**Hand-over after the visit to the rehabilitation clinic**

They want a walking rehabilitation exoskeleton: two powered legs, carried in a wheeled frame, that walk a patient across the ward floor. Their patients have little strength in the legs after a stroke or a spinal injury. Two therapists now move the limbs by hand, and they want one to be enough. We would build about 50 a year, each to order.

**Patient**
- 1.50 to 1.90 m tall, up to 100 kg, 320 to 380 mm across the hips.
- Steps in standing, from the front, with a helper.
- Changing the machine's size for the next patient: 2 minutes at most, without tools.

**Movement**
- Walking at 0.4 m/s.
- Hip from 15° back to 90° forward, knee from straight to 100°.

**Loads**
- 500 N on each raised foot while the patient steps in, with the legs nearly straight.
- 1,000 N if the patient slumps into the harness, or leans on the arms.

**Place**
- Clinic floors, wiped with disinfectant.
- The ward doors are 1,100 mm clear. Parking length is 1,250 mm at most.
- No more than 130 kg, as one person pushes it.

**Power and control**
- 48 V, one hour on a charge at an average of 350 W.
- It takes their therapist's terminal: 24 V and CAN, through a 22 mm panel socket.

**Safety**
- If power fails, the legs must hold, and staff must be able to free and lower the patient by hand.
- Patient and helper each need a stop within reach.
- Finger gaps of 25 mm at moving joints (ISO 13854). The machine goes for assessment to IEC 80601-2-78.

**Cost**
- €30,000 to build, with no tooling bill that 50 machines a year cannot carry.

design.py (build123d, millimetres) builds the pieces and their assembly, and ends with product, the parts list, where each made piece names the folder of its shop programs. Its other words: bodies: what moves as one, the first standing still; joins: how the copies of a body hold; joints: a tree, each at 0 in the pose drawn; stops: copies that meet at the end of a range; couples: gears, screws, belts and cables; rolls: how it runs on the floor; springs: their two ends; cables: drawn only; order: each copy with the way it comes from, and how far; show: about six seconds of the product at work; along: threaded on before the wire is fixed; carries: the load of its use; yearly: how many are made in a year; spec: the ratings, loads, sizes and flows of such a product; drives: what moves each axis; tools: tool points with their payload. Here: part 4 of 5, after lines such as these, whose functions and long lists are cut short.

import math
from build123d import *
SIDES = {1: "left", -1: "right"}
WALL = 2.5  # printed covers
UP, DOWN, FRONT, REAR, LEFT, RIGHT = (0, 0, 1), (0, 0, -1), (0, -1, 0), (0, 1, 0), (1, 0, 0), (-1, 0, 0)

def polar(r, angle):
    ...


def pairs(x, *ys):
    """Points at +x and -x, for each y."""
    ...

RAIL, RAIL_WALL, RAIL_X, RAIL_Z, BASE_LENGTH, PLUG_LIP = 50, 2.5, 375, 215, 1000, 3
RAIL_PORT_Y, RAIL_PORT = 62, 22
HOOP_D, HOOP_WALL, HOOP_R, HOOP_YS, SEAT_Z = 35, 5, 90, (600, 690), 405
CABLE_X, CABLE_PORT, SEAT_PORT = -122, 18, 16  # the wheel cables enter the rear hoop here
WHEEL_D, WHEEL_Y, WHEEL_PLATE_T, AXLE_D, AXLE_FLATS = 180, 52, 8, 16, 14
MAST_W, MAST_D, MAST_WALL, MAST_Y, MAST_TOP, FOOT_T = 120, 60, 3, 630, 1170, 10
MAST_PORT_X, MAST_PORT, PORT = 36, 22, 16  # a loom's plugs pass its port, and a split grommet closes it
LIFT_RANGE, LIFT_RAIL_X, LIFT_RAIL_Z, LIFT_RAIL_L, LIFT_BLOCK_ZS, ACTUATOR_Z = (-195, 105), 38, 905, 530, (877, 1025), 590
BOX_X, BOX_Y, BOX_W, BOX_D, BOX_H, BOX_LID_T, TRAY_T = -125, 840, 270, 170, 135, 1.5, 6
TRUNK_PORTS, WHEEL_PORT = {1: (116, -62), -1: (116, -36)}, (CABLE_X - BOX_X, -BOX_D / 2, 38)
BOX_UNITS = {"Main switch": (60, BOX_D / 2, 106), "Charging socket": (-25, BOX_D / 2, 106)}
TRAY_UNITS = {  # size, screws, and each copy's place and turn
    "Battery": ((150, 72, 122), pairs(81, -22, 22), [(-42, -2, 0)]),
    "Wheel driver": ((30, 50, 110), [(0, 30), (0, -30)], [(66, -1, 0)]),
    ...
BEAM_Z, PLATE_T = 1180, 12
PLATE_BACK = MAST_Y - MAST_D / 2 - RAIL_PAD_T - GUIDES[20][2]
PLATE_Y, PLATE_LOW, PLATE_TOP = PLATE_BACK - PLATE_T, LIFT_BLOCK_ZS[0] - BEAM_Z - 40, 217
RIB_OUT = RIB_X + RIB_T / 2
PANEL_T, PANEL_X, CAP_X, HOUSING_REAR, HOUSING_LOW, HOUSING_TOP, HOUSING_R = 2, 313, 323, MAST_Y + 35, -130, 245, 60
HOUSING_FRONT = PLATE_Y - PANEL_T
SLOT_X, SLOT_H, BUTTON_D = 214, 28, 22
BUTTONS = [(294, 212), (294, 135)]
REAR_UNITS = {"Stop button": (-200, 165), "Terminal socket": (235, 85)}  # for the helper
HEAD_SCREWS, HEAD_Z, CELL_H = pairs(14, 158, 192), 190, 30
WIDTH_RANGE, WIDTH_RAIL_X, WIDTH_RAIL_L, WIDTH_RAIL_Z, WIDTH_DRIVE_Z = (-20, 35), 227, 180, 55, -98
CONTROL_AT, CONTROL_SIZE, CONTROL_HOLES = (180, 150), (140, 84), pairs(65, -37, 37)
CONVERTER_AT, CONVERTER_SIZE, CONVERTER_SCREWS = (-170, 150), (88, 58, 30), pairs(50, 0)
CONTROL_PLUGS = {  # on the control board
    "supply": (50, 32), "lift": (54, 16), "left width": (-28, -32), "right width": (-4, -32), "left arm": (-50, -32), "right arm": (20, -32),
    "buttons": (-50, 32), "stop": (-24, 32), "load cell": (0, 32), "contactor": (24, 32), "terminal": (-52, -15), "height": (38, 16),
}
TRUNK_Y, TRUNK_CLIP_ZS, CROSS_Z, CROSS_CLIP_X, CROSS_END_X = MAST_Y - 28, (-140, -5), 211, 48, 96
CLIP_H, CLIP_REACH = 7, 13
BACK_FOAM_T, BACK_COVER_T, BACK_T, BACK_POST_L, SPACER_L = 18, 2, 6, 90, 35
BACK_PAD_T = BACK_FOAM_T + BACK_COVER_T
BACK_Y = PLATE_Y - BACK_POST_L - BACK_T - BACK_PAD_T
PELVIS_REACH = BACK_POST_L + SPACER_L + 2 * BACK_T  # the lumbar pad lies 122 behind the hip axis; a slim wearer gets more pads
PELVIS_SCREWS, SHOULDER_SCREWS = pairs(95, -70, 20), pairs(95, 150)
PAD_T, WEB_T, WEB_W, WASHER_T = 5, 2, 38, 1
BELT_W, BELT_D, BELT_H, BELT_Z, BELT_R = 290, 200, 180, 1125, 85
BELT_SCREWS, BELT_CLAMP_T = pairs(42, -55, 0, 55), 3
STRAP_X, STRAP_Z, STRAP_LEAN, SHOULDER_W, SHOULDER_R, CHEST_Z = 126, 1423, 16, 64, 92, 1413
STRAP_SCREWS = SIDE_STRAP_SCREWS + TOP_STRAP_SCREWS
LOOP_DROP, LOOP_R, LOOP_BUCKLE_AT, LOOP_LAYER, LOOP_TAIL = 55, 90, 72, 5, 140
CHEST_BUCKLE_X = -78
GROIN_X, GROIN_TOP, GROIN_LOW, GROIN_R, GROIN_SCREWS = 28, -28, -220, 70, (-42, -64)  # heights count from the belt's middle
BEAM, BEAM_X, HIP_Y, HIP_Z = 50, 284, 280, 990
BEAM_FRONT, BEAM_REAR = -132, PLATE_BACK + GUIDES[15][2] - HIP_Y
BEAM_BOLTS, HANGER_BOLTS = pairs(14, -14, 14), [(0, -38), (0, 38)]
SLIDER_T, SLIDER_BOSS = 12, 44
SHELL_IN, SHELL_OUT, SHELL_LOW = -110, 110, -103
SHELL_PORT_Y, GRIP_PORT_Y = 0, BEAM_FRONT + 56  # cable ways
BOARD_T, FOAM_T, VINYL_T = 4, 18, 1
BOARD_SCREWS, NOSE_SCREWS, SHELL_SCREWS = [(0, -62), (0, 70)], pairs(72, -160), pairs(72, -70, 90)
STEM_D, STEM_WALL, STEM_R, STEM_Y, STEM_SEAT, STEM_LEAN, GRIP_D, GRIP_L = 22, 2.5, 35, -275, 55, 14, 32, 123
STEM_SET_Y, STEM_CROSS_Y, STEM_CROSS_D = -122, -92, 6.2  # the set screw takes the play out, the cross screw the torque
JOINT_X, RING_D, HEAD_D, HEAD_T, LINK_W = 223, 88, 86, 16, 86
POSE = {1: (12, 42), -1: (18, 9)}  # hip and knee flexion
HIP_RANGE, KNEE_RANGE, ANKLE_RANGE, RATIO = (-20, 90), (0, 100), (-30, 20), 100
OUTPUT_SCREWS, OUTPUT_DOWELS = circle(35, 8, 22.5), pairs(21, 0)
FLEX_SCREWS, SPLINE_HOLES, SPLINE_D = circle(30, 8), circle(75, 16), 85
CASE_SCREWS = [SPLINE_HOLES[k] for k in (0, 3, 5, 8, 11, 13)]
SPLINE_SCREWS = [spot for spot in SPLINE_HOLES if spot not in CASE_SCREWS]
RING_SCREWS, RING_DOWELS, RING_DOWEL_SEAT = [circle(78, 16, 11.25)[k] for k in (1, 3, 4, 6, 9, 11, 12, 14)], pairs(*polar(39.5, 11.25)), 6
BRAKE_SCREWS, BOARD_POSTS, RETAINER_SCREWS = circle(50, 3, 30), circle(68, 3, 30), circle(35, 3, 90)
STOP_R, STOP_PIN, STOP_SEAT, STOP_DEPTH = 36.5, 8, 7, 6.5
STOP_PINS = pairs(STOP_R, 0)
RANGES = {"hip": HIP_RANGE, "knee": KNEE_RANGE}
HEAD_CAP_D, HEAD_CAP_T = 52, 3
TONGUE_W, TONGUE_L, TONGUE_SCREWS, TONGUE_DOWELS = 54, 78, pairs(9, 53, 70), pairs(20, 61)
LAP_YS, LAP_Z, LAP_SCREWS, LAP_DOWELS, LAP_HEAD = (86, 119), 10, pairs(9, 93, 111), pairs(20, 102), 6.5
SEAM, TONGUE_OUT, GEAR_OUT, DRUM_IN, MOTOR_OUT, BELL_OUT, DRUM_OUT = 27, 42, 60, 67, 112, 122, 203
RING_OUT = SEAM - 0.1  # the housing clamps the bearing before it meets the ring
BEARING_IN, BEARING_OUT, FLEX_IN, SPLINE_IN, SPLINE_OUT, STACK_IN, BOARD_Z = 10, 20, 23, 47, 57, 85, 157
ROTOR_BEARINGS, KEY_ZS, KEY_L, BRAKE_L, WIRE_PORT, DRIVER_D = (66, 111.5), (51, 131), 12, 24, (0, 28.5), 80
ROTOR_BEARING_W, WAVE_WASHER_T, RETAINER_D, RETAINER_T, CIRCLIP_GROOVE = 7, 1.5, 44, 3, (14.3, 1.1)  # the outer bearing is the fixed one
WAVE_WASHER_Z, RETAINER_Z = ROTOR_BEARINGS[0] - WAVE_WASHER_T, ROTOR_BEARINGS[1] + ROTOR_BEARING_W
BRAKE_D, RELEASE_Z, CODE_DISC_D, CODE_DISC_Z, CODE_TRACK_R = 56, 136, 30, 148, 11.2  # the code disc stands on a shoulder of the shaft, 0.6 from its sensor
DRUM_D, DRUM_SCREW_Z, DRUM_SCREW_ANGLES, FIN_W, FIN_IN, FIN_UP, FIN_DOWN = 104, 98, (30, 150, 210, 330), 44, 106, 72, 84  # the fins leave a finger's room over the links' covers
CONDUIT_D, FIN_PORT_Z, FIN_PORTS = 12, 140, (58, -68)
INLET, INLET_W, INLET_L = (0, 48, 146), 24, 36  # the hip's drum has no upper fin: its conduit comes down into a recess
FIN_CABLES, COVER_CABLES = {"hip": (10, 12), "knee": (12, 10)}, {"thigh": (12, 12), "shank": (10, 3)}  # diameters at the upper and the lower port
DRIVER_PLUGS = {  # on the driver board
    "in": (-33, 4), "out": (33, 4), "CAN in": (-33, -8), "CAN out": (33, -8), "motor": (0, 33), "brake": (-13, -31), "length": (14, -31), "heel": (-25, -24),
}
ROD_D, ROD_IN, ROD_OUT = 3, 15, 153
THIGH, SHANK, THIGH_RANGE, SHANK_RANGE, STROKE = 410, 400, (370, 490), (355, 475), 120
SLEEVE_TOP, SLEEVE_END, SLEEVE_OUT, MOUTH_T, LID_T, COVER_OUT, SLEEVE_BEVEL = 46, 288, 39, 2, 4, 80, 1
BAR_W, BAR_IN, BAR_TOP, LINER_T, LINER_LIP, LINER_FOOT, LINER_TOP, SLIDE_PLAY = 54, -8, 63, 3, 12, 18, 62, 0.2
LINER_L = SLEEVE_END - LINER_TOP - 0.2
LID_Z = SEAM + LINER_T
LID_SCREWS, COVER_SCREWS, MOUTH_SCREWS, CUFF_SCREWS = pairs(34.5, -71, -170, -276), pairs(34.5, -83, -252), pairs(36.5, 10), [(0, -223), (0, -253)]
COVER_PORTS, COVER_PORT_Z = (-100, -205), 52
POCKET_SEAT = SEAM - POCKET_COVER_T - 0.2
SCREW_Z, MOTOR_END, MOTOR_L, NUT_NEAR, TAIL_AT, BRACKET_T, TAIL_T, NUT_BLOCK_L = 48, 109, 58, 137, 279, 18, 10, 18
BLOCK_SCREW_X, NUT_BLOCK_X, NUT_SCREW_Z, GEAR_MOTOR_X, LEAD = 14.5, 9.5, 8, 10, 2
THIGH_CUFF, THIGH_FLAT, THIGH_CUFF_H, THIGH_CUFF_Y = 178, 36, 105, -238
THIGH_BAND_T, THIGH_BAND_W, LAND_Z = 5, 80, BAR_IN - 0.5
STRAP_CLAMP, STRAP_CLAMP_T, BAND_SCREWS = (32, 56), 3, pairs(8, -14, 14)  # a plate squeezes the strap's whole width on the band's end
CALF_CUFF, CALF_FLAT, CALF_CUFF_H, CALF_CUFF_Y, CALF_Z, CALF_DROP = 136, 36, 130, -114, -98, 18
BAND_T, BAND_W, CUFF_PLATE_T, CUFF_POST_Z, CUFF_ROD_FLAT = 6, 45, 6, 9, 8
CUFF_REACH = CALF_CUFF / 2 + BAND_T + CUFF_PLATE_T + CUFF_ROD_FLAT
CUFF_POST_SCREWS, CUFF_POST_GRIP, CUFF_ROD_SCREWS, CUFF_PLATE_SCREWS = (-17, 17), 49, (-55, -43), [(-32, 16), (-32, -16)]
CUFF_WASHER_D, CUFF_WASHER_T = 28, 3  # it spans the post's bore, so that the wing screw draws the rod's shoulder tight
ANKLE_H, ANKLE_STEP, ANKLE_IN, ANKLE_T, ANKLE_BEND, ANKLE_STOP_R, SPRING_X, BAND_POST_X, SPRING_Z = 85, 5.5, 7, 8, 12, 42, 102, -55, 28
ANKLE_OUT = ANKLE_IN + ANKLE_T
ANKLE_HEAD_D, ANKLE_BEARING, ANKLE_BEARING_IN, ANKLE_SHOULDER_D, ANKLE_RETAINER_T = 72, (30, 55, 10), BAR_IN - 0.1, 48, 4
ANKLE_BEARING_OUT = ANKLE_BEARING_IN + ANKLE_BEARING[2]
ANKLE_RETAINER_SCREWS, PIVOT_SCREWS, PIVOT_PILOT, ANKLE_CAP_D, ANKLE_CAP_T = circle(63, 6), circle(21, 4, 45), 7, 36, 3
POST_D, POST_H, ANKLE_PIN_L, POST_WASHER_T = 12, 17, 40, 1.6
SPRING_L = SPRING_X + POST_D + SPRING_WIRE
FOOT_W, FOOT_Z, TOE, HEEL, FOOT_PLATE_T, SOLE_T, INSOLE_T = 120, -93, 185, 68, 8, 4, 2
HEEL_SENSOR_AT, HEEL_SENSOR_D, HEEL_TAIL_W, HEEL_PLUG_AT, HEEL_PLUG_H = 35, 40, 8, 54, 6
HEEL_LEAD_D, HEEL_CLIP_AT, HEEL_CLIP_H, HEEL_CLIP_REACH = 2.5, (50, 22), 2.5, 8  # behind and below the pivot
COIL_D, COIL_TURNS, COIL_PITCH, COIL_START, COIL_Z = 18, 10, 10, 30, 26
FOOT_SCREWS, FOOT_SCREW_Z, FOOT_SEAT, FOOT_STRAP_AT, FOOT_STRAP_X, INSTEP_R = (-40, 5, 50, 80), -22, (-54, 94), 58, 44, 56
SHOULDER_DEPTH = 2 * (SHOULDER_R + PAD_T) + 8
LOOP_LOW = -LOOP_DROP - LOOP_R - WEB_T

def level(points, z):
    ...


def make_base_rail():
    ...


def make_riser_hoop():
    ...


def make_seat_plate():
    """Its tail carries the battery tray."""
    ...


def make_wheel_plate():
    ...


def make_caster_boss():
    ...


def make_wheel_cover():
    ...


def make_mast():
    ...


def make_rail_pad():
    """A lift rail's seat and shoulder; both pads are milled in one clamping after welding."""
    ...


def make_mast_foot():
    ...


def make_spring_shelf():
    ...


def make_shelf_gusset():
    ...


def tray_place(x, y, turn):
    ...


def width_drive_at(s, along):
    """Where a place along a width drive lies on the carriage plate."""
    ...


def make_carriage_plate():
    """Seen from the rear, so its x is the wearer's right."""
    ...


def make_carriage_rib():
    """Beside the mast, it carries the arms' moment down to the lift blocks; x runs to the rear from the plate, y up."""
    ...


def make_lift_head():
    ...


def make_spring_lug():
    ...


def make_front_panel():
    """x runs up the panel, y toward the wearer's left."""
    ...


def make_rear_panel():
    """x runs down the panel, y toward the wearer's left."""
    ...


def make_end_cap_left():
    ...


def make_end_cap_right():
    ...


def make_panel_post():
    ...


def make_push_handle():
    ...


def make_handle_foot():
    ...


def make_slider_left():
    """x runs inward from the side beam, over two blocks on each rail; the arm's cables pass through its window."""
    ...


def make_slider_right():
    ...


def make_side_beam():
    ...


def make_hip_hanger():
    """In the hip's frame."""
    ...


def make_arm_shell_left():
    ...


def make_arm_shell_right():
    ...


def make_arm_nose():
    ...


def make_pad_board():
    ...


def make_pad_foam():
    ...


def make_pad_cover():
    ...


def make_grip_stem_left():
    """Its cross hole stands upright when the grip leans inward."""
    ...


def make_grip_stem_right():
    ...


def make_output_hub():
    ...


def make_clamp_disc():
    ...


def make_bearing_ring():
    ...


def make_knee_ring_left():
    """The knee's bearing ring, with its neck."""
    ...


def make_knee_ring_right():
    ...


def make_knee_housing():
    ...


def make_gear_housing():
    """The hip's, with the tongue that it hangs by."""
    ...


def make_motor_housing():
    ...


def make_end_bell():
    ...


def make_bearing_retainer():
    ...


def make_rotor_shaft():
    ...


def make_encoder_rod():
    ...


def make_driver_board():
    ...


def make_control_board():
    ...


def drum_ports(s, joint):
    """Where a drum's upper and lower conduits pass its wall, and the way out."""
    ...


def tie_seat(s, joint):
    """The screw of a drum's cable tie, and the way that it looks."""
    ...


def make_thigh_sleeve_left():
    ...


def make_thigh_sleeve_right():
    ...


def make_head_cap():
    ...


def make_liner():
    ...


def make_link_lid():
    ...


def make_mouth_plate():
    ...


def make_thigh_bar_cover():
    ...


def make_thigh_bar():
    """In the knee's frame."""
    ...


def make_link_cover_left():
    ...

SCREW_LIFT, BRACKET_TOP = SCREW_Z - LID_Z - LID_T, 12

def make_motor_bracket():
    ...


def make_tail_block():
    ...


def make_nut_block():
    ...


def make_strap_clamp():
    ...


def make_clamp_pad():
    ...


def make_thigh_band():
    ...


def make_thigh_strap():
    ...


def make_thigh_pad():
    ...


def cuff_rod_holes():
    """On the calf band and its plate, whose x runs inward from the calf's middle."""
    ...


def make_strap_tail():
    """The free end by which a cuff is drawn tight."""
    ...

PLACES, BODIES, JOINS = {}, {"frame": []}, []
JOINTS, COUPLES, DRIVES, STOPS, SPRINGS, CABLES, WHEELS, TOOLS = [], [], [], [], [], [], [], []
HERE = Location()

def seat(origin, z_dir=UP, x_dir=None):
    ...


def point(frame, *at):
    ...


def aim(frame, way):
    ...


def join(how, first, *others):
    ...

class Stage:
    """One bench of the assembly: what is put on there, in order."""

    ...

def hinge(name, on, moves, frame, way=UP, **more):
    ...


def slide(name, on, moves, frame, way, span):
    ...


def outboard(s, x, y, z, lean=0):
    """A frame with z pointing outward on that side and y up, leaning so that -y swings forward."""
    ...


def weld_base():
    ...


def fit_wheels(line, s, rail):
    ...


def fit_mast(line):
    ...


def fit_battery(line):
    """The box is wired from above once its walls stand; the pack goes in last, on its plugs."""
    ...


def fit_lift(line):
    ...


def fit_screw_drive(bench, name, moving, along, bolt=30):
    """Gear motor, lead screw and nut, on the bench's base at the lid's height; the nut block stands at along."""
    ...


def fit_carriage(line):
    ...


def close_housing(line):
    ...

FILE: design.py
def fit_back(line):
    """The wearer stands on the foot plates and leans on the armrests; the belt holds the pelvis, and the shoulder loops catch a slump."""
    at = line.on(seat((0, PLATE_Y, BEAM_Z), FRONT, LEFT), "carriage")
    face = BACK_POST_L + BACK_T
    bench = Stage("harness", at.frame, "carriage")
    plate = bench.put("Back plate", Pos(0, 0, BACK_POST_L))
    foam, pad = bench.put("Back foam", Pos(0, 0, face), UP), bench.put("Back cover", Pos(0, 0, face), UP)
    join("glue", foam, plate, pad)
    straps = []
    for s in SIDES:
        across, upright = polar(1, 90 + s * STRAP_LEAN)
        loop = bench.on(seat((s * STRAP_X, BACK_Y, STRAP_Z), FRONT, (across, 0, upright)))
        shoulder = loop.put("Shoulder pad", way=UP)
        lower = loop.put("Side strap", way=DOWN, travel=100)
        buckle = [loop.copy(piece, seat((LOOP_LOW, 0, LOOP_BUCKLE_AT), LEFT, UP)) for piece in ("Loop tab", "Loop socket", "Loop adjuster")]
        loop.step(buckle, UP, 60)
        straps.append(loop.put("Shoulder strap", in_place="threaded"))
        loop.washered("Button screw", 8, [(along, 0, -BACK_PAD_T - BACK_T - WEB_T) for along in STRAP_SCREWS], DOWN, "Strap washer")
        join("sew", shoulder, pad, straps[-1])
        join("sew", lower, buckle[0])
    chest = Stage("chest strap", seat((0, BACK_Y - SHOULDER_DEPTH - WEB_T, CHEST_Z), FRONT, LEFT), "carriage")
    join("sew", chest.put("Chest strap"), chest.put("Chest buckle", Pos(CHEST_BUCKLE_X, 0, 0), RIGHT, 100), *straps)
    bench.take(chest, UP)
    at.take(bench, UP)
    at.screws("Flat screw", 8, 20, level(SHOULDER_SCREWS, face), UP)
    at.put_all("Back spacer", level(PELVIS_SCREWS, face), UP)
    pelvis = at.put("Pelvic plate", Pos(0, 0, PELVIS_REACH - BACK_T), UP)
    at.screws("Flat screw", 8, 60, level(PELVIS_SCREWS, PELVIS_REACH), UP)
    waist = at.on(at.frame * Pos(0, BELT_Z - BEAM_Z, PELVIS_REACH))
    belt = waist.put("Waist belt", seat((0, 0, BELT_D), DOWN, RIGHT), UP)
    clamp = waist.put("Belt clamp", Pos(0, 0, PAD_T), REAR, 180)
    waist.screws("Flat screw", 4, 14, level(BELT_SCREWS, PAD_T + BELT_CLAMP_T), UP)
    join("glue", waist.put("Lumbar pad", Pos(0, 0, PAD_T + BELT_CLAMP_T), REAR, 180), clamp)  # on hook-and-loop tape
    flap = waist.put("Belt flap", seat((0, 0, BELT_D + WEB_T), DOWN, RIGHT), in_place="wound")
    join("sew", belt, flap)  # one end is sewn to the belt, the rest holds on hook-and-loop
    for s in SIDES:
        groin = waist.put("Groin strap", seat((s * GROIN_X, 0, -BACK_T - WEB_T), REAR, UP), in_place="threaded")
        waist.washered("Button screw", 8, [(s * GROIN_X, y, -BACK_T - WEB_T) for y in GROIN_SCREWS], DOWN, "Strap washer")
        buckle = [waist.copy(piece, seat((s * GROIN_X, 1 - BELT_H / 2, BELT_D + 2 * WEB_T), UP, REAR)) for piece in ("Buckle", "Buckle tab")]
        waist.step(buckle, UP)
        tail = waist.put("Strap tail", seat((s * GROIN_X, 1 - BELT_H / 2, BELT_D + 4 + 3 * WEB_T), UP, FRONT), UP)
        join("sew", buckle[1], groin, flap, tail)
    TOOLS.append({"on": pelvis, "at": [0, PLATE_Y - PELVIS_REACH - BELT_D / 2, BELT_Z], "payload_kg": 100})


def hang_cover(bench, name, piece, screws, way, travel, port=None):
    """A cover of an armrest, screwed under the pad board."""
    cover = Stage(name, bench.frame, bench.body)
    cover.inserts(cover.put(piece), level(screws, BEAM / 2), UP)
    if port:
        cover.put_all("Grommet 10", [port], way)
    bench.take(cover, way, travel)
    bench.screws("Flat screw", 4, 10, level(screws, BEAM / 2 + BOARD_T), UP)


def fit_arm(line, s):
    side = SIDES[s]
    bench = Stage(f"{side} armrest", Pos(s * BEAM_X, HIP_Y, BEAM_Z), f"{side} arm")
    half = BEAM / 2
    bench.put("Side beam")
    bench.on(HERE).put("Hip hanger", outboard(s, JOINT_X, HIP_Y, HIP_Z), DOWN)
    bench.screws("Cap screw", 10, 50, level(HANGER_BOLTS, half - 20), UP)
    board = bench.put("Pad board", Pos(0, 0, half), UP)
    bench.screws("Flat screw", 4, 12, level(BOARD_SCREWS, half + BOARD_T), UP)
    hang_cover(bench, f"{side} nose", "Arm nose", NOSE_SCREWS, FRONT, 60)
    grip = Stage(f"{side} grip", bench.frame * Rot(0, -s * STEM_LEAN, 0), bench.body)
    stem = grip.put(f"Grip stem {side}")
    join("press", grip.put("Grip", Pos(0, STEM_Y, STEM_R), UP, 140), stem)
    join("glue", grip.put("Grip button", Pos(0, STEM_Y, STEM_R + GRIP_L), UP, 40), stem)
    bench.take(grip, FRONT, 180)
    bench.screws("Cap screw", 6, 40, [(0, STEM_CROSS_Y, half - 6.5)], UP)
    bench.screws("Set screw", 8, 12, [(0, STEM_SET_Y, -STEM_D / 2 - 12)], DOWN)
    hang_cover(bench, f"{side} arm shell", f"Arm shell {side}", SHELL_SCREWS, DOWN, 180, (s * (JOINT_X + FIN_PORT_Z - BEAM_X), SHELL_PORT_Y, SHELL_LOW))
    foam = bench.put("Pad foam", Pos(0, 0, half + BOARD_T), UP)
    join("glue", foam, board, bench.put("Pad cover", Pos(0, 0, half + BOARD_T), UP))  # the pad peels off the board on hook-and-loop tape
    at = line.on(bench.frame, bench.body)
    at.take(bench, FRONT, 80)
    at.screws("Cap screw", 8, 40, [(x, BEAM_REAR + 20, z) for x, z in BEAM_BOLTS], REAR)


def fit_rotor_bearing(bench, shaft, z, way, fixed):
    race = bench.copy("Rotor bearing inner", Pos(0, 0, z))
    bench.step([race, bench.copy("Rotor bearing outer", Pos(0, 0, z), fixed)], way)
    join("press", shaft, race)


def build_module(s, joint, frame, turned, fixed, output):
    """A hip or knee drive: frame is its housing's, turned its output's."""
    name = f"{SIDES[s]} {joint}"
    rotor, sense = f"{name} rotor", (0, 0, -s if joint == "hip" else s)
    bench = Stage(name, frame, fixed)
    out = bench.on(turned, output)
    ring_ = bench.put("Bearing ring" if joint == "hip" else f"Knee ring {SIDES[s]}")
    bench.dowels("Stop pin", ring_, level(STOP_PINS, 1 + STOP_SEAT), DOWN)
    bench.dowels("Hub dowel", ring_, level(RING_DOWELS, RING_OUT - RING_DOWEL_SEAT), UP)
    outer, inner = bench.copy("Output bearing outer"), out.copy("Output bearing inner")
    bench.step([outer, inner], UP)
    hub = out.put("Output hub", way=DOWN)
    join("press", ring_, bench.put("Output seal", way=DOWN))  # after the hub, so that its lip rides up the land's 20 degree lead-in
    out.dowels("Hub dowel", hub, level(OUTPUT_DOWELS, 6), DOWN)
    out.put("Clamp disc", Pos(0, 0, BEARING_OUT), UP)
    flexspline = out.put("Flexspline", way=UP)
    out.screws("Cap screw", 6, 14, level(FLEX_SCREWS, FLEX_IN + 3), UP)
    rod = out.put("Encoder rod", way=UP)
    join("glue", rod, hub)
    if joint == "hip":
        bench.dowels("Tongue dowel", bench.put("Gear housing", way=UP, travel=150), level(TONGUE_DOWELS, TONGUE_OUT - 10), UP)
    else:
        bench.put("Knee housing", way=UP, travel=150)
        bench.dowels("Tongue dowel", ring_, level(LAP_DOWELS, LAP_Z + 10), DOWN)
    bench.screws("Cap screw", 4, 30, level(RING_SCREWS, 6), DOWN)
    bench.put("Circular spline", way=UP, travel=120)
    bench.screws("Cap screw", 4, 16, level(SPLINE_SCREWS, SPLINE_OUT), UP)

    spindle = Stage(rotor, frame, rotor)
    shaft = spindle.put("Rotor shaft")
    magnets = spindle.put("Rotor", way=UP, travel=80)
    fit_rotor_bearing(spindle, shaft, ROTOR_BEARINGS[0], DOWN, fixed)
    join("glue", shaft, spindle.put("Rod bush", way=UP, travel=20))
    spindle.put("Key", Pos(0, 0, KEY_ZS[0]), LEFT, 20)
    motor = Stage(f"{name} motor", frame, fixed)
    housing = motor.put("Motor housing")
    stator = motor.put("Stator", way=UP)
    motor.put("Wave washer", way=UP)
    motor.take(spindle, UP, 90)
    motor.put("End bell", way=UP)
    fit_rotor_bearing(motor.on(body=rotor), shaft, ROTOR_BEARINGS[1], UP, fixed)
    join("snap", motor.put("Circlip", Pos(0, 0, RETAINER_Z), UP, body=rotor), shaft)
    motor.put("Bearing retainer", Pos(0, 0, RETAINER_Z), UP)
    motor.screws("Flat screw", 3, 8, level(RETAINER_SCREWS, RETAINER_Z + RETAINER_T), UP)
    motor.put("Key", Pos(0, 0, KEY_ZS[1]), LEFT, 20, rotor)
    generator = motor.put("Wave generator", way=DOWN, body=rotor)
    bench.take(motor, UP, 130)
    bench.screws("Cap screw", 4, 80, level(CASE_SCREWS, BELL_OUT - 4), UP)
    brake_hub = bench.copy("Brake hub", body=rotor)
    bench.step([bench.copy("Brake"), brake_hub], UP)
    bench.screws("Cap screw", 3, 30, level(BRAKE_SCREWS, BELL_OUT + BRAKE_L), UP)
    join("glue", stator, housing)
    join("glue", shaft, magnets, generator, brake_hub, bench.put("Ring magnet", way=UP, body=rotor))  # retaining compound; keys carry the torque
    join("glue", rod, out.put("Output magnet", Pos(0, 0, ROD_OUT), UP))
    bench.put_all("Board standoff", level(BOARD_POSTS, BELL_OUT), UP)
    bench.put("Driver board", Pos(0, 0, BOARD_Z), UP)
    bench.screws("Button screw", 3, 6, level(BOARD_POSTS, BOARD_Z + 1.6), UP)

    now = POSE[s][joint == "knee"]
    hinge(name, fixed, output, frame * Pos(0, 0, (BEARING_IN + BEARING_OUT) / 2), sense, range=[end - now for end in RANGES[joint]])
    hinge(rotor, fixed, rotor, frame * Pos(0, 0, STACK_IN), sense)
    COUPLES.append({"follows": rotor, "drive": name, "ratio": -RATIO, "between": [generator, flexspline], "unit": True})
    DRIVES.append({"joint": name, "by": [stator, magnets], "rated": 47, "peak": 141, "speed": 180, "brake": True})  # the motor's torques through the reducer at 67 % efficiency
    return bench


def build_link(s, link, frame, length, span):
    """A sleeve with its bar, length drive and cover."""
    name = f"{SIDES[s]} {link}"
    bar = f"{name} bar"
    bench = Stage(name, frame, name)
    bench.put(f"{link.title()} sleeve {SIDES[s]}")
    edge = BAR_W / 2 + LINER_T
    liners = [bench.copy("Liner", place) for place in (seat((edge, -LINER_TOP, BAR_IN - LINER_T), FRONT, LEFT), seat((-edge, -LINER_TOP - LINER_L, BAR_IN - LINER_T), REAR, RIGHT))]
    bench.step(liners, FRONT, 240)
    bench.put("Mouth plate", seat((0, -SLEEVE_END, 0), FRONT, LEFT), FRONT)
    bench.screws("Button screw", 3, 8, [(x, -SLEEVE_END - MOUTH_T, z) for x, z in MOUTH_SCREWS], FRONT)
    inner = Stage(bar, frame * Pos(0, -length, 0), bar)
    join("glue", inner.put(f"{link.title()} bar"), inner.put(f"{link.title()} bar cover", Pos(0, 0, POCKET_SEAT), UP))
    bench.take(inner, FRONT, 240)
    bench.put("Link lid", Pos(0, 0, LID_Z), UP)
    bench.screws("Button screw", 4, 12, level(LID_SCREWS, LID_Z + LID_T), UP)
    along = NUT_NEAR + length - span[0]
    fit_screw_drive(bench, f"{name} length", bar, along)
    bench.on(body=bar).screws("Cap screw", 4, 40, level(pairs(NUT_BLOCK_X, -along), SCREW_Z + SCREW_LIFT - 4.5), UP)
    cover = Stage(f"{name} cover", frame, name)
    cover.inserts(cover.put(f"Link cover {SIDES[s]}"), level(COVER_SCREWS, LID_Z + LID_T), DOWN)
    for y, cable in zip(COVER_PORTS, COVER_CABLES[link]):
        cover.put_all(f"Grommet {cable}", [(s * LINK_W / 2, y, COVER_PORT_Z)], (s, 0, 0))
    bench.take(cover, UP)
    bench.screws("Cap screw", 4, 50, level(COVER_SCREWS, 5.5 - HEAD_T), DOWN)
    slide(f"{name} length", name, bar, frame * Pos(0, -SLEEVE_END, (BAR_IN + SEAM) / 2), FRONT, [end - length for end in span])
    return bench


def sew_cuff(name, kind, frame, body, drop=0, tail=LEFT):
    bench = Stage(name, frame, body)
    pad = bench.put(f"{kind} pad", Pos(0, -drop, 0))
    strap = bench.put(f"{kind} strap", in_place="wound")
    buckle = [bench.copy(piece, seat((0, 0, -WEB_T), DOWN, LEFT)) for piece in ("Buckle", "Buckle tab")]
    bench.step(buckle, DOWN)
    join("sew", buckle[1], bench.put("Strap tail", seat((0, 0, -4 - 2 * WEB_T), DOWN, tail), DOWN))
    join("sew", strap, pad, buckle[1])
    return bench, pad, strap


def fit_thigh_cuff(bench, s):
    band = bench.put("Thigh band", seat((0, THIGH_CUFF_Y, -HEAD_T), DOWN, (s, 0, 0)), DOWN)
    bench.screws("Button screw", 5, 12, level(CUFF_SCREWS, -HEAD_T - THIGH_BAND_T), DOWN)
    middle = -HEAD_T - THIGH_BAND_T - THIGH_CUFF / 2
    cuff, *_ = sew_cuff(f"{SIDES[s]} thigh cuff", "Thigh", bench.frame * seat((-s * THIGH_CUFF / 2, THIGH_CUFF_Y, middle), (s, 0, 0), UP), bench.body)
    bench.take(cuff, (-s * 0.7071, 0, -0.7071), 140)
    rear = bench.on(bench.frame * seat((s * (THIGH_CUFF / 2 - WEB_T), THIGH_CUFF_Y, middle), (-s, 0, 0), UP))
    clamp = rear.put("Strap clamp", way=UP, travel=20)
    rear.screws("Flat screw", 4, 10, level(BAND_SCREWS, STRAP_CLAMP_T), UP)
    join("glue", rear.put("Clamp pad", Pos(0, 0, STRAP_CLAMP_T), UP, 20), clamp)
    TOOLS.append({"on": band, "at": point(bench.frame, 0, THIGH_CUFF_Y, middle), "payload_kg": 10})  # the relaxed thigh of a 100 kg wearer


def fit_calf_cuff(bench, s):
    ahead, behind = (-s, 0, 0), (s, 0, 0)
    bench.put("Cuff post", seat((-s * LINK_W / 2, CALF_CUFF_Y, CUFF_POST_Z), REAR, ahead), ahead)
    bench.screws("Cap screw", 6, 60, [(-s * (LINK_W / 2 + CUFF_POST_GRIP), CALF_CUFF_Y + y, CUFF_POST_Z) for y in CUFF_POST_SCREWS], ahead)
    arm = Stage(f"{SIDES[s]} calf cuff", bench.frame, bench.body)
    rod = seat((-s * CUFF_REACH, CALF_CUFF_Y, CUFF_POST_Z), UP, behind)
    arm.put("Cuff rod", rod)
    arm.put("Cuff key", rod, behind, 20)
    front = arm.on(bench.frame * seat((-s * (CALF_CUFF / 2 + BAND_T), CALF_CUFF_Y, CALF_Z), behind, DOWN))
    front.put("Cuff plate", Pos(0, 0, -CUFF_PLATE_T), UP)
    band = front.put("Calf band", way=UP)
    front.screws("Button screw", 6, 20, level(cuff_rod_holes(), BAND_T), UP)
    front.screws("Button screw", 5, 12, level(CUFF_PLATE_SCREWS, -CUFF_PLATE_T), DOWN)
    cuff, pad, strap = sew_cuff(f"{SIDES[s]} calf pad", "Calf", bench.frame * Pos(0, CALF_CUFF_Y, CALF_Z - CALF_CUFF / 2), bench.body, CALF_DROP, behind)
    front.take(cuff, UP, 100)
    strips = [front.put("Sleeve strip", Pos(0, side * (BAND_W / 2 + 9), 0), DOWN) for side in SIDES]
    for cloth in (pad, front.put("Band sleeve", Pos(0, 0, -WEB_T), DOWN)):
        join("sew", cloth, *strips)
    join("glue", band, strap)  # the sewn tunnel carries the load; hook-and-loop tape keeps it from sliding
    bench.take(arm, DOWN)
    face = bench.on(bench.frame * Pos(-s * CUFF_REACH, CALF_CUFF_Y, CUFF_POST_Z + 13))
    face.put("Cuff washer", way=UP, travel=20)
    face.put("Wing screw", Pos(0, 0, CUFF_WASHER_T) * Rot(0, 0, 90), UP, 30)


def fit_foot(bench, s, frame):
    side = SIDES[s]
    foot, bar, face = f"{side} foot", f"{side} shank bar", ANKLE_OUT
    shoe = Stage(foot, frame, foot)
    bracket = shoe.put(f"Ankle bracket {side}", seat((0, 0, face), DOWN, FRONT))
    shoe.clip("Heel lead clip", (s * HEEL_CLIP_AT[0], -HEEL_CLIP_AT[1], ANKLE_IN), DOWN, (s, 0, 0), length=8)
    sole = shoe.on(frame * seat((0, -ANKLE_H - FOOT_PLATE_T, FOOT_Z), REAR, (s, 0, 0)))
    plate = sole.put(f"Foot plate {side}", way=DOWN)
    shoe.screws("Flat screw", 8, 16, [(-s * ahead, -ANKLE_H - FOOT_PLATE_T, FOOT_SCREW_Z) for ahead in FOOT_SCREWS], FRONT)
    insole = sole.put("Insole", Pos(0, 0, FOOT_PLATE_T) if s > 0 else seat((0, 0, FOOT_PLATE_T + INSOLE_T), DOWN, LEFT), UP)  # turned over for the right foot
    sensor = sole.put("Heel sensor", seat((HEEL_SENSOR_AT, 0, FOOT_PLATE_T), UP, (0, -s, 0)), UP)
    arch = seat((-FOOT_STRAP_AT, 0, FOOT_PLATE_T), UP, REAR)
    strap = sole.put("Foot strap", arch, UP)
    sole.washered("Button screw", 10, [(-FOOT_STRAP_AT, y, FOOT_PLATE_T + WEB_T) for y, _ in pairs(FOOT_STRAP_X, 0)], UP)
    join("sew", strap, sole.put("Instep pad", arch, UP, 80))  # the strap opens on hook-and-loop over the instep
    join("glue", plate, insole, sensor, sole.put("Sole", Pos(0, 0, -SOLE_T), DOWN))
    at = bench.on(frame, bar)
    turning, inside = at.on(body=foot), ANKLE_BEARING_IN - ANKLE_RETAINER_T
    at.step([at.copy("Ankle bearing outer"), turning.copy("Ankle bearing inner")], DOWN, 30)
    retainer = at.put("Ankle retainer", seat((0, 0, ANKLE_BEARING_IN), DOWN, LEFT), DOWN, 20)
    at.screws("Flat screw", 3, 12, level(ANKLE_RETAINER_SCREWS, inside), DOWN)
    turning.put("Ankle pivot", way=DOWN, travel=40)
    turning.put("Ankle spacer", way=UP, travel=30)
    at.take(shoe, FRONT, 150, last=(UP, 6))
    turning.put("Ankle cap", Pos(0, 0, face), UP, 20)
    turning.screws("Button screw", 5, 20, level(PIVOT_SCREWS, face + ANKLE_CAP_T), UP)
    shank_bar, stop = f"Shank bar-{len(PLACES['Shank bar'])}", at.put("Ankle pin", Pos(0, -ANKLE_STOP_R, BAR_IN), UP)
    join("press", shank_bar, stop)
    # The spring lifts the toes from the rear post; the front post takes a therapist's resistance band
    posts = [(s * x, -ANKLE_STOP_R) for x in (SPRING_X, BAND_POST_X)]
    turning.put_all("Spring post", level(posts, face), UP)
    hook = seat((-s * (SPRING_L - SPRING_X) / 2, -ANKLE_STOP_R, SPRING_Z), (s, 0, 0), REAR)
    spring = at.put("Ankle spring", hook, UP, 25)
    SPRINGS.append({"copy": spring, "from": [bar, point(frame * hook, 0, 0, 0)], "to": [foot, point(frame * hook, 0, 0, SPRING_L)]})
    turning.washered("Button screw", 25, level(posts, face + POST_H), UP, "Post washer", 6, POST_WASHER_T)
    at.washered("Button screw", 12, [(0, -ANKLE_STOP_R, BAR_IN + ANKLE_PIN_L)], UP, "Post washer", 6, POST_WASHER_T)
    join("glue", at.put("Ankle pad", Pos(0, 0, inside - PAD_T), DOWN, 10), retainer)
    hinge(f"{side} ankle", bar, foot, frame * Pos(0, 0, (ANKLE_BEARING_IN + ANKLE_BEARING_OUT) / 2), (0, 0, -s), range=list(ANKLE_RANGE))
    STOPS.extend({"joint": f"{side} ankle", "at": end, "between": [bracket, stop]} for end in ANKLE_RANGE)
    TOOLS.append({"on": plate, "at": point(frame, 0, -ANKLE_H, FOOT_Z), "payload_kg": 3})  # the share of that wearer's shank and foot that bears on the plate


def leg_frames(s):
    """The hip's housing, the thigh, the knee's housing, the shank and the ankle."""
    hip_angle, knee_angle = POSE[s]
    thigh = outboard(s, JOINT_X, HIP_Y, HIP_Z, hip_angle)
    knee = thigh * Pos(0, -THIGH, 0)
    shank = knee * Rot(0, 0, s * knee_angle)
    return outboard(s, JOINT_X, HIP_Y, HIP_Z), thigh, knee, shank, shank * Pos(0, -SHANK, 0)


def hang_link(line, link):
    at = line.on(link.frame, link.body)
    at.take(link, DOWN, 20)
    at.screws("Cap screw", 6, 16, level(OUTPUT_SCREWS, HEAD_CAP_T + 6.5 - HEAD_T), DOWN)
    at.put_all("Head cap", [(0, 0, HEAD_CAP_T - HEAD_T)], DOWN)
    at.screws("Flat screw", 3, 8, [(0, 0, -HEAD_T)], DOWN)


def fit_leg(line, s):
    side = SIDES[s]
    hip, thigh, knee, shank, ankle = leg_frames(s)
    at = line.on(hip, f"{side} arm")
    at.take(build_module(s, "hip", hip, thigh, at.body, f"{side} thigh"), FRONT, 100, last=(DOWN, 12))
    at.screws("Cap screw", 6, 30, level(TONGUE_SCREWS, SEAM), DOWN)
    link = build_link(s, "thigh", thigh, THIGH, THIGH_RANGE)
    fit_thigh_cuff(link, s)
    hang_link(line, link)
    at = line.on(knee, f"{side} thigh bar")
    at.take(build_module(s, "knee", knee, shank, at.body, f"{side} shank"), FRONT, 60, last=(UP, 12))
    at.screws("Cap screw", 6, 20, level(LAP_SCREWS, RING_OUT - LAP_HEAD), UP)
    link = build_link(s, "shank", shank, SHANK, SHANK_RANGE)
    fit_calf_cuff(link, s)
    fit_foot(link, s, ankle)
    hang_link(line, link)
    for joint, frame, body in (("hip", hip, f"{side} arm"), ("knee", knee, f"{side} thigh bar")):
        at, drum = line.on(frame, body), Stage(f"{side} {joint} drum", frame, body)
        cover = drum.put(f"Hip cover {side}" if joint == "hip" else f"Drum cover {side}")
        for (spot, way), cable in zip(drum_ports(s, joint), FIN_CABLES[joint]):
            drum.put_all(f"Grommet {cable}", [spot], way)
        spot, way = tie_seat(s, joint)
        drum.put("Tie mount", seat(spot - way * WALL, way, UP), path=[aim(frame, move) for move in (way * -8, (0, -spot.Y, 0), (0, 0, -DRUM_OUT))])
        drum.screws("Button screw", 3, 6, [spot], way)
        at.take(drum, UP, 110)
        for angle in DRUM_SCREW_ANGLES:
            at.screws("Button screw", 3, 10, [(*polar(DRUM_D / 2 - 3, angle), DRUM_SCREW_Z)], (*polar(1, angle), 0))
        at.put_all("Release lever", [(s * BRAKE_D / 2, 0, RELEASE_Z)], (s, 0, 0), 40)
        join("snap", at.put("Drum lid", Pos(0, 0, DRUM_OUT), UP, 25), cover)


def assemble():
    line = Stage()
    base, rails = weld_base()
    line.take(base)
    for s in SIDES:
        fit_wheels(line, s, rails[s])
    fit_mast(line)
    fit_lift(line)
    fit_carriage(line)
    for s in SIDES:
        fit_arm(line, s)
    fit_back(line)
    close_housing(line)
    for s in SIDES:
        fit_leg(line, s)
    fit_battery(line)
    return line.steps


ORDER = assemble()


# ---------------------------------------------------------------- cables
# Rails
#   48 V, 40 A and 80 A peak: battery, through the main switch and its breaker, to two contactors in series, on 6 mm2. Ahead of them
#   a 7.5 A fuse feeds the converter, up the right trunk on 1 mm2.
#   Charge, 54.6 V and 3 A: socket, blocking diode and 5 A fuse, the pack's charge plug, on 1 mm2. The diode keeps the socket's pins dead.
#   Precharge, 8 A: the first contactor closes without load; the module's relay and 6.8 ohms then bridge the second, which it pulls in
#   once the bus is within 3 V of the pack (20 A at most).
#   48 V drive bus: from the second contactor to the fuse block and the brake chopper, which holds it under 56 V. Each leg and the wheel driver
#   have a 15 A time-lag fuse. A leg (9 A, 26 A peak) is fed on 2.5 mm2 and XT30 plugs: trunk, arm loom, hip board, thigh, knee board.
#   24 V, 10 A: converter to control board, in the cross loom; it stays on when the contactors open. The boards make their lower voltages.
# Loads
#   Hip and knee motors (13 A peak), their brakes and both angle sensors: the joint's driver board, by the stator's and the brake's leads.
#   Thigh motor and encoder: the hip's board, in the hip conduit. Shank motor, encoder and heel sensor: the knee's board, in the shank conduit.
#   Hub motors, their encoders, brakes and release switches: the wheel driver, through the rear hoop and the rails. It does not drive a released wheel.
#   Lift actuator with end switches and potentiometer (beside the left trunk), width motors and encoders, load cell, yellow buttons: control board.
#   CAN and the contactors' coil and mirror leads run from the control board down the left trunk to the fuse block; CAN goes on beside the bus to all five drivers.
#   The therapist's terminal, which starts the gait and sets lengths and width while its key is held, plugs into the rear socket.
#   The two grip buttons and the rear stop button lie in series behind a 2.6 A resettable fuse. They feed the coils of both contactors,
#   of the precharge relay and of the lift's relay, and the width bridges: any of them takes the power from every drive, and the joint and
#   wheel brakes close. The two mirror contacts lie in series on an input of the control board, which does not start on a welded contactor.
#   Without power, the red levers free hips, knees and wheels, and the handwheel lowers the lift.
#   The width motors are 12 V ones, run from the 24 V rail at half duty.
GREY, BLACK = "#8d8b88 plastic", "black rubber"
HOUSING, BOX, TRUNK_X = Pos(0, 0, BEAM_Z), Pos(BOX_X, BOX_Y, SEAT_Z), RIB_OUT + CLIP_H

def run(d, finish, *stretches):
    """Each stretch: a body, a frame, and points with the cable's direction there."""
    CABLES.append({"d": d, "finish": finish, "through": [[body, point(frame, *at), aim(frame, Vector(way).normalized())] for body, frame, *stops in stretches for at, way in stops]})


def control_plug(name, way=REAR):
    x, z = CONTROL_PLUGS[name]
    return (CONTROL_AT[0] - x, PLATE_BACK + 21, CONTROL_AT[1] + z), way


def driver_plug(name):
    return (*DRIVER_PLUGS[name], BOARD_Z + 10), DOWN


def terminal(piece, x, y, z, copy=0):
    """A place on a unit in the battery box; x and y count in halves of its size from its middle."""
    (wide, deep, _), _, places = TRAY_UNITS[piece]
    return tuple(point(tray_place(*places[copy]), x * wide / 2, y * deep / 2, z))


def trunk_end(s):
    return (s * TRUNK_X, TRUNK_Y, TRUNK_CLIP_ZS[1] + 15), UP


def cross_end(s, way):
    return (s * CROSS_END_X, PLATE_BACK + CLIP_H, CROSS_Z), way


def lift_loop(bow, x):
    """The slack for the lift's stroke bows out behind the mast."""
    return ((bow, MAST_Y + 260, -385), UP), ((x, MAST_Y + 90, -262), (0, -1, 0.2)), ((x, TRUNK_Y, TRUNK_CLIP_ZS[0] - 10), UP)


def lay_base_cables():
    crown, hoop, (port_x, port_y, port_z) = SEAT_Z - HOOP_D / 2, HOOP_YS[1], WHEEL_PORT
    for s in SIDES:
        x, outer, high = CABLE_X + 3.05 * s, s * (RAIL_X + RAIL / 2), 72 - 4 * s
        run(6, BLACK, ("frame", BOX, (terminal("Wheel driver", 0, -1, high), FRONT), ((44, port_y + 37, high), RIGHT), ((port_x + 3.05 * s + 12, port_y + 30, port_z + 18), (-0.8, -0.5, -1)),
                       ((port_x + 3.05 * s, port_y + 4, port_z), FRONT)),
            ("frame", HERE, ((x, hoop + 22, SEAT_Z + port_z), FRONT), ((x, hoop, SEAT_Z + port_z - 22), DOWN), ((x, hoop, SEAT_Z - 3), DOWN), ((x + s * 21, hoop, crown - 7), (s, 0, 0)),
             ((s * (RAIL_X - HOOP_R), hoop, crown), (s, 0, 0)), ((s * RAIL_X, hoop, crown - HOOP_R), DOWN), ((s * RAIL_X, hoop, RAIL_Z + 22), DOWN),
             ((s * RAIL_X, hoop - 26, RAIL_Z - 4), FRONT), ((s * (RAIL_X - 8), RAIL_PORT_Y + 26, RAIL_Z), FRONT), ((outer - s * 8, RAIL_PORT_Y, RAIL_Z), (s, 0, 0)),
             ((outer + s * 12, RAIL_PORT_Y, RAIL_Z - 21), DOWN), ((outer + s * 17.5, WHEEL_Y, WHEEL_D / 2 + 8), DOWN)))
        run(12, BLACK, ("frame", BOX, (terminal("Fuse block", 0.6 + 0.2 * s, 0.2 - 0.2 * s, 35), UP), ((*TRUNK_PORTS[s], BOX_H - 10), UP), ((*TRUNK_PORTS[s], BOX_H + 25), UP)),
            ("carriage", HOUSING, *lift_loop(25 if s > 0 else -TRUNK_X, s * TRUNK_X), trunk_end(s)))
    rear, beside, fork = MAST_Y + MAST_D / 2, TRUNK_X + 11, ((108, MAST_Y - 16, 138), (0.5, 0.2, 1))
    run(6, BLACK, ("frame", HERE, ((21, MAST_Y - 8, ACTUATOR_Z + 24), (1, 0, -0.6)), ((MAST_PORT_X, rear - 8, ACTUATOR_Z), REAR), ((MAST_PORT_X, rear + 50, ACTUATOR_Z), REAR)),
        ("carriage", HOUSING, *lift_loop(36, beside), ((beside, TRUNK_Y, -20), UP), ((98, MAST_Y - 40, 80), UP), fork))
    for d, name in ((5, "lift"), (2.5, "height")):
        run(d, BLACK, ("carriage", HOUSING, fork, control_plug(name, FRONT)))

    def inside(d, *stops):
        run(d, BLACK, ("frame", BOX, *stops))
    (switch_x, wall, high), (socket_x, _, _) = BOX_UNITS.values()
    inside(6, (terminal("Battery", 1, 0.85, high), LEFT), ((switch_x, wall - 30, high), REAR))
    inside(6, ((switch_x + BUTTON_D / 2, wall - 24, high), LEFT), (terminal("Contactor", 0, -0.4, 48, copy=1), DOWN))
    inside(4, (terminal("Battery", -0.8, 1, 90), REAR), (terminal("Charge fuse", -0.7, 0, 24), DOWN))
    inside(4, (terminal("Charge fuse", 0.7, 0, 24), UP), ((socket_x - BUTTON_D / 2, wall - 24, high), LEFT))
    for d, z in ((6, 34), (3, 18)):
        inside(d, (terminal("Contactor", -1, -0.6, z, copy=1), FRONT), (terminal("Contactor", 0, 1, z), FRONT))
    inside(3, (terminal("Precharge module", 1, 0.5, 18), LEFT), (terminal("Contactor", 0.45, 1, 18, copy=1), LEFT))
    inside(3, (terminal("Precharge module", 1, -0.5, 20), LEFT), ((45, 40, 20), FRONT), (terminal("Fuse block", -0.8, 1, 20), FRONT))
    inside(6, (terminal("Contactor", 0, -1, 24), FRONT), (terminal("Fuse block", 0.7, 1, 24), FRONT))
    inside(3, (terminal("Contactor", -0.5, -1, 14), FRONT), (terminal("Fuse block", 0.5, 1, 14), FRONT))
    inside(5, (terminal("Fuse block", -0.15, 1, 22), REAR), (terminal("Wheel driver", 0.4, -1, 22), REAR))
    inside(5, (terminal("Fuse block", -1, 0, 16), RIGHT), (terminal("Brake chopper", 1, 0, 16), RIGHT))


def lay_housing_cables():
    def inside(d, *stops):
        run(d, BLACK, ("carriage", HOUSING, *stops))
    (x, z), half = CONVERTER_AT, CONVERTER_SIZE[1] / 2
    inside(5, trunk_end(-1), ((-88, MAST_Y - 38, 60), (-0.3, -0.2, 1)), ((x + 34, PLATE_BACK + 16, z - half), UP))
    inside(5, ((x + 34, PLATE_BACK + 12, z + half), UP), cross_end(-1, LEFT))
    inside(4, trunk_end(1), ((86, MAST_Y - 26, 110), UP), ((132, MAST_Y - 6, 176), (1, 0, 0.3)), control_plug("contactor", FRONT))
    inside(8, cross_end(-1, LEFT), cross_end(1, LEFT))
    for d, name in ((5, "supply"), (3, "stop"), (3, "right width"), (3, "right arm")):
        (x, _, z), _ = control_plug(name)
        inside(d, cross_end(1, LEFT), ((116, MAST_Y - 36, CROSS_Z + 3), REAR), ((x - 4, MAST_Y - 16, z + 17), (0.3, 0, -1)), control_plug(name, FRONT))
    inside(3, ((20, MAST_Y, HEAD_Z - 8), LEFT), ((33, MAST_Y, HEAD_Z + 6), UP), ((48, MAST_Y, CROSS_Z), LEFT), ((100, MAST_Y, CROSS_Z), LEFT), ((160, MAST_Y - 6, 194), (1, -0.5, -0.5)), control_plug("load cell", FRONT))
    (stop_x, stop_z), (socket_x, socket_z) = REAR_UNITS.values()
    inside(4, ((socket_x, HOUSING_REAR - 30, socket_z), FRONT), ((socket_x, MAST_Y - 14, socket_z + 25), UP), control_plug("terminal", FRONT))
    inside(3, ((stop_x, HOUSING_REAR - 30, stop_z), FRONT), ((-170, MAST_Y - 24, 195), (1, -0.4, 0.6)), cross_end(-1, LEFT))
    for x, z in BUTTONS:
        inside(3, ((x, HOUSING_FRONT + 30, z), REAR), ((x - 30, MAST_Y - 10, (z + 182) / 2), RIGHT), control_plug("buttons", FRONT))
    motor = width_drive_at(1, MOTOR_END - 30)
    inside(3, control_plug("left width"), ((160, MAST_Y - 18, 98), RIGHT), ((motor, MAST_Y - 50, 40), DOWN), ((motor, MAST_Y - 26, -76), DOWN), ((motor, PLATE_BACK + 26, WIDTH_DRIVE_Z), FRONT))
    inside(3, cross_end(-1, RIGHT), ((-110, MAST_Y - 52, 190), DOWN), ((-motor, MAST_Y - 50, 40), DOWN), ((-motor, MAST_Y - 26, -76), DOWN), ((-motor, PLATE_BACK + 26, WIDTH_DRIVE_Z), FRONT))


def heel_coil(s, x):
    """The cord's turns, a quarter at a time, about a line that far behind the shank's middle."""
    for quarter in range(4 * COIL_TURNS + 1):
        (a, b), (da, db) = polar(COIL_D / 2, 90 * quarter), polar(math.pi * COIL_D, 90 * quarter + 90)
        yield (s * (x + a), COIL_START + quarter * COIL_PITCH / 4, COIL_Z + b), (s * da, COIL_PITCH, db)


def lay_side_cables(s):
    side = SIDES[s]
    hip, thigh, knee, shank, ankle = leg_frames(s)
    arm, out, back, ahead = f"{side} arm", (s, 0, 0), (s, 0, 0), (-s, 0, 0)
    rest = Pos(s * BEAM_X, HIP_Y, BEAM_Z)
    upper, lower = FIN_PORTS
    fin, cover = s * FIN_W / 2, s * LINK_W / 2
    inlet_end = (0, INLET[1] - 7, INLET[2])
    plug_in, plug_out = ("in", "out") if s > 0 else ("out", "in")  # the two bus plugs are alike

    run(10, GREY, ("carriage", HOUSING, trunk_end(s), ((s * 130, MAST_Y + 2, 66), (s, 0.3, 0))),
        (arm, rest, ((-s * 72, BEAM_REAR + 49, -4), (s, 0, -0.3)), ((-s * 35, BEAM_REAR + SLIDER_T, -8), FRONT), ((-s * 35, 104, -8), FRONT), ((-s * 35, 70, -39), DOWN), ((0, 66, -70), out), ((s * 58, SHELL_PORT_Y + 25, -70), (s * 0.65, -0.75, 0)), ((s * 79, SHELL_PORT_Y, SHELL_LOW + 2), DOWN)),
        (arm, hip, (INLET, FRONT), (inlet_end, FRONT)))
    start = [control_plug("left arm"), ((218, MAST_Y - 8, 88), DOWN)] if s > 0 else [cross_end(-1, RIGHT), ((-140, MAST_Y - 14, 180), (-0.5, 0.2, -1)), ((-218, MAST_Y - 8, 88), DOWN)]
    run(3, BLACK, ("carriage", HOUSING, *start),
        (arm, rest, ((-s * 42, BEAM_REAR + 37, 38), DOWN), ((-s * 33, BEAM_REAR + SLIDER_T, 12), FRONT), ((-s * 33, 0, 8), FRONT), ((-s * 30, -60, -30), (0, -1, -1)), ((-s * 12, GRIP_PORT_Y + 2, -42), out), ((0, GRIP_PORT_Y + 2.5, -28), UP), ((s, GRIP_PORT_Y + 2.5, -12), (s * 0.2, 0, 1)), ((s * 5.7, STEM_CROSS_Y + 3, 0), FRONT)),
        (arm, rest * Rot(0, -s * STEM_LEAN, 0), ((0, STEM_Y + STEM_R, 0), FRONT), ((0, STEM_Y, STEM_R), UP), ((0, STEM_Y, STEM_R + GRIP_L - 24), UP)))

    near, far = COVER_PORTS
    run(CONDUIT_D, GREY, (arm, hip, ((s * 10, lower, FIN_PORT_Z), back), ((s * 70, lower, FIN_PORT_Z), back), ((s * 158, -118, 105), (s * 0.2, -1, -0.5))),
        (f"{side} thigh", thigh, ((s * 150, near - 12, 58), ahead), ((cover + s * 20, near, COVER_PORT_Z), ahead), ((s * 28, near, COVER_PORT_Z), ahead)))
    run(CONDUIT_D, GREY, (f"{side} thigh", thigh, ((s * 28, far, COVER_PORT_Z), back), ((cover + s * 12, far, COVER_PORT_Z), back), ((s * 128, far - 60, 92), (s * 0.3, -1, 0.5))),
        (f"{side} thigh bar", knee, ((s * 110, upper + 22, FIN_PORT_Z - 6), (-s, -1, 0.3)), ((fin + s * 20, upper, FIN_PORT_Z), ahead), ((s * 10, upper, FIN_PORT_Z), ahead)))
    run(10, GREY, (f"{side} thigh bar", knee, ((s * 10, lower, FIN_PORT_Z), back), ((fin + s * 12, lower, FIN_PORT_Z), back), ((s * 105, lower - 20, FIN_PORT_Z - 12), (s, -0.4, -0.8))),
        (f"{side} shank", shank, ((s * 96, near + 4, 72), (-s * 0.6, 0, -1)), ((cover + s * 12, near, COVER_PORT_Z), ahead), ((s * 28, near, COVER_PORT_Z), ahead)))
    under_cover = ((s * 28, near, COVER_PORT_Z), FRONT), ((s * 28, far, COVER_PORT_Z), FRONT)
    run(8, BLACK, (f"{side} thigh", thigh, *under_cover))
    run(2.5, BLACK, (f"{side} shank", shank, *under_cover))
    for body, frame in ((f"{side} thigh", thigh), (f"{side} shank", shank)):
        run(3, BLACK, (body, frame, ((s * 28, near, COVER_PORT_Z), ahead), ((s * 12.5, near + 12, SCREW_Z), (-s, 1, 0))))
    run(4, BLACK, (arm, hip, ((*WIRE_PORT, STACK_IN + 19), UP), ((0, BRAKE_D / 2 + 2.4, BELL_OUT - 2), UP), ((s * 26, 36, 160), UP), ((s * 13, 34.5, 181), ahead), driver_plug("motor")))
    run(5, BLACK, (arm, hip, (inlet_end, (-s, -0.3, 0)), ((-s * 24, 37.5, 164), UP), ((-s * 28.5, 21, 184), (-s * 0.3, -1, 0)), driver_plug(plug_in)))
    run(2.5, BLACK, (arm, hip, (inlet_end, (-s, -0.2, 0.3)), ((-s * 18, 40, 164), UP), ((-s * 23, 16, 186), (-s * 0.3, -1, 0)), driver_plug(f"CAN {plug_in}")))
    run(4, BLACK, (f"{side} thigh bar", knee, ((*WIRE_PORT, STACK_IN + 19), UP), ((0, BRAKE_D / 2 + 2.4, BELL_OUT - 2), UP), ((0, 46, 146), (0, 1, 1)), ((0, 57, 166), UP), ((0, 45, 180), FRONT), driver_plug("motor")))
    run(5, BLACK, (f"{side} thigh bar", knee, ((s * 8, upper, FIN_PORT_Z), (-s, 0, 0.5)), ((-s * 10, 52, 164), UP), ((-s * 22, 26, 184), (-s * 0.4, -1, 0)), driver_plug(plug_in)))
    run(2.5, BLACK, (f"{side} thigh bar", knee, ((s * 8, upper, FIN_PORT_Z), (-s, 0, 0.8)), ((-s * 6, 52, 164), UP), ((-s * 18, 26, 184), (-s * 0.4, -1, 0)), ((-s * 26, 4, 183), (-s * 0.3, -1, -0.2)), driver_plug(f"CAN {plug_in}")))
    for body, frame in ((arm, hip), (f"{side} thigh bar", knee)):  # in the drums the bus is a flat twin lead
        run(2.5, BLACK, (body, frame, ((*polar(BRAKE_D / 2, 250), BELL_OUT + 8), (-0.3, -1, 0)), ((-13, -48, 152), UP), ((-13, -48, 167), UP), ((-13, -39.5, 176), REAR), driver_plug("brake")))
        run(5, BLACK, (body, frame, ((s * 10, lower, FIN_PORT_Z), (-s, 0.4, 0.4)), ((0, -56, 164), (0, 0.4, 1)), ((s * 18, -24, 184), (s * 0.6, 1, 0)), driver_plug(plug_out)))
        run(2.5, BLACK, (body, frame, ((s * 10, lower, FIN_PORT_Z), (-s, 0.4, 0.6)), ((s * 4, -56, 164), (0, 0.4, 1)), ((s * 22, -25, 184), (s * 0.6, 1, 0)), driver_plug(f"CAN {plug_out}")))
        run(2.5, BLACK, (body, frame, ((s * 10, lower, FIN_PORT_Z), (-s, 0.4, 0.4)), ((8, -52, 164), (0, 0.3, 1)), ((13, -40, 176), REAR), driver_plug("length")))
    run(2, BLACK, (f"{side} thigh bar", knee, ((s * 10, lower, FIN_PORT_Z), (-s, 0.4, 0.4)), ((-6, -52, 166), (0, 0.3, 1)), ((-18, -33, 181), (-0.6, 1, 0)), driver_plug("heel")))
    lead_x, drop = HEEL_CLIP_AT[0] + HEEL_CLIP_REACH, HEEL_CLIP_AT[1]
    clipped = [((s * lead_x, end - drop, ANKLE_IN - HEEL_CLIP_H), REAR) for end in (-5, 5)]
    run(HEEL_LEAD_D, BLACK, (f"{side} foot", ankle, ((s * HEEL_SENSOR_AT, HEEL_PLUG_H - ANKLE_H, FOOT_Z + HEEL_PLUG_AT), REAR), *clipped), (f"{side} shank bar", ankle, *heel_coil(s, lead_x)),
        (f"{side} shank", shank, ((s * lead_x, far - 14, COVER_PORT_Z), REAR), ((cover + s, far, COVER_PORT_Z), ahead), ((s * 28, far, COVER_PORT_Z), ahead)))


lay_base_cables()
lay_housing_cables()
for wearer_side in SIDES:
    lay_side_cables(wearer_side)


def copies(piece, shape):
    return [place * shape for place in PLACES[piece]]


if __name__ == "__main__":
    assembly = Compound(children=[
        *copies("Seat plate", make_seat_plate()),  # Seat plate
        *copies("Riser hoop", make_riser_hoop()),  # Riser hoop
        *copies("Base rail", make_base_rail()),  # Base rail
        *copies("Caster boss", make_caster_boss()),  # Caster boss
        *copies("Wheel plate", make_wheel_plate()),  # Wheel plate
        *copies("Wheel cover", make_wheel_cover()),  # Wheel cover
        *copies("Mast foot", make_mast_foot()),  # Mast foot
        *copies("Mast", make_mast()),  # Mast
        *copies("Rail pad", make_rail_pad()),  # Rail pad
        *copies("Spring shelf", make_spring_shelf()),  # Spring shelf
        *copies("Shelf gusset", make_shelf_gusset()),  # Shelf gusset
        *copies("Carriage plate", make_carriage_plate()),  # Carriage plate
        *copies("Carriage rib", make_carriage_rib()),  # Carriage rib
        *copies("Lift head", make_lift_head()),  # Lift head
        *copies("Panel post", make_panel_post()),  # Panel post
        *copies("Spring lug", make_spring_lug()),  # Spring lug
        *copies("Motor bracket", make_motor_bracket()),  # Motor bracket
        *copies("Nut block", make_nut_block()),  # Nut block
        *copies("Tail block", make_tail_block()),  # Tail block
        *copies("Slider left", make_slider_left()),  # Slider left
        *copies("Slider right", make_slider_right()),  # Slider right
        *copies("Control board", make_control_board()),  # Control board
        *copies("Front panel", make_front_panel()),  # Front panel
        *copies("Side beam", make_side_beam()),  # Side beam
        *copies("Hip hanger", make_hip_hanger()),  # Hip hanger
        *copies("Pad board", make_pad_board()),  # Pad board
        *copies("Arm nose", make_arm_nose()),  # Arm nose
        *copies("Grip stem left", make_grip_stem_left()),  # Grip stem left
        *copies("Arm shell left", make_arm_shell_left()),  # Arm shell left
        *copies("Pad foam", make_pad_foam()),  # Pad foam
        *copies("Pad cover", make_pad_cover()),  # Pad cover
        *copies("Grip stem right", make_grip_stem_right()),  # Grip stem right
        *copies("Arm shell right", make_arm_shell_right()),  # Arm shell right
        *copies("Rear panel", make_rear_panel()),  # Rear panel
        *copies("Push handle", make_push_handle()),  # Push handle
        *copies("Handle foot", make_handle_foot()),  # Handle foot
        *copies("End cap left", make_end_cap_left()),  # End cap left
        *copies("End cap right", make_end_cap_right()),  # End cap right
        *copies("Bearing ring", make_bearing_ring()),  # Bearing ring
        *copies("Output hub", make_output_hub()),  # Output hub
        *copies("Clamp disc", make_clamp_disc()),  # Clamp disc
        *copies("Encoder rod", make_encoder_rod()),  # Encoder rod
        *copies("Gear housing", make_gear_housing()),  # Gear housing
        *copies("Knee ring left", make_knee_ring_left()),  # Knee ring left
        *copies("Knee ring right", make_knee_ring_right()),  # Knee ring right
        *copies("Knee housing", make_knee_housing()),  # Knee housing
        *copies("Rotor shaft", make_rotor_shaft()),  # Rotor shaft
        *copies("Motor housing", make_motor_housing()),  # Motor housing
        *copies("End bell", make_end_bell()),  # End bell
        *copies("Bearing retainer", make_bearing_retainer()),  # Bearing retainer
        *copies("Driver board", make_driver_board()),  # Driver board
        *copies("Thigh sleeve left", make_thigh_sleeve_left()),  # Thigh sleeve left
        *copies("Thigh sleeve right", make_thigh_sleeve_right()),  # Thigh sleeve right
        *copies("Liner", make_liner()),  # Liner
        *copies("Mouth plate", make_mouth_plate()),  # Mouth plate
        *copies("Thigh bar", make_thigh_bar()),  # Thigh bar
        *copies("Thigh bar cover", make_thigh_bar_cover()),  # Thigh bar cover
        *copies("Link lid", make_link_lid()),  # Link lid
        *copies("Link cover left", make_link_cover_left()),  # Link cover left
        *copies("Thigh band", make_thigh_band()),  # Thigh band
        *copies("Thigh pad", make_thigh_pad()),  # Thigh pad
        *copies("Thigh strap", make_thigh_strap()),  # Thigh strap
        *copies("Strap clamp", make_strap_clamp()),  # Strap clamp
        *copies("Clamp pad", make_clamp_pad()),  # Clamp pad
        *copies("Strap tail", make_strap_tail()),  # Strap tail
        *copies("Head cap", make_head_cap()),  # Head cap
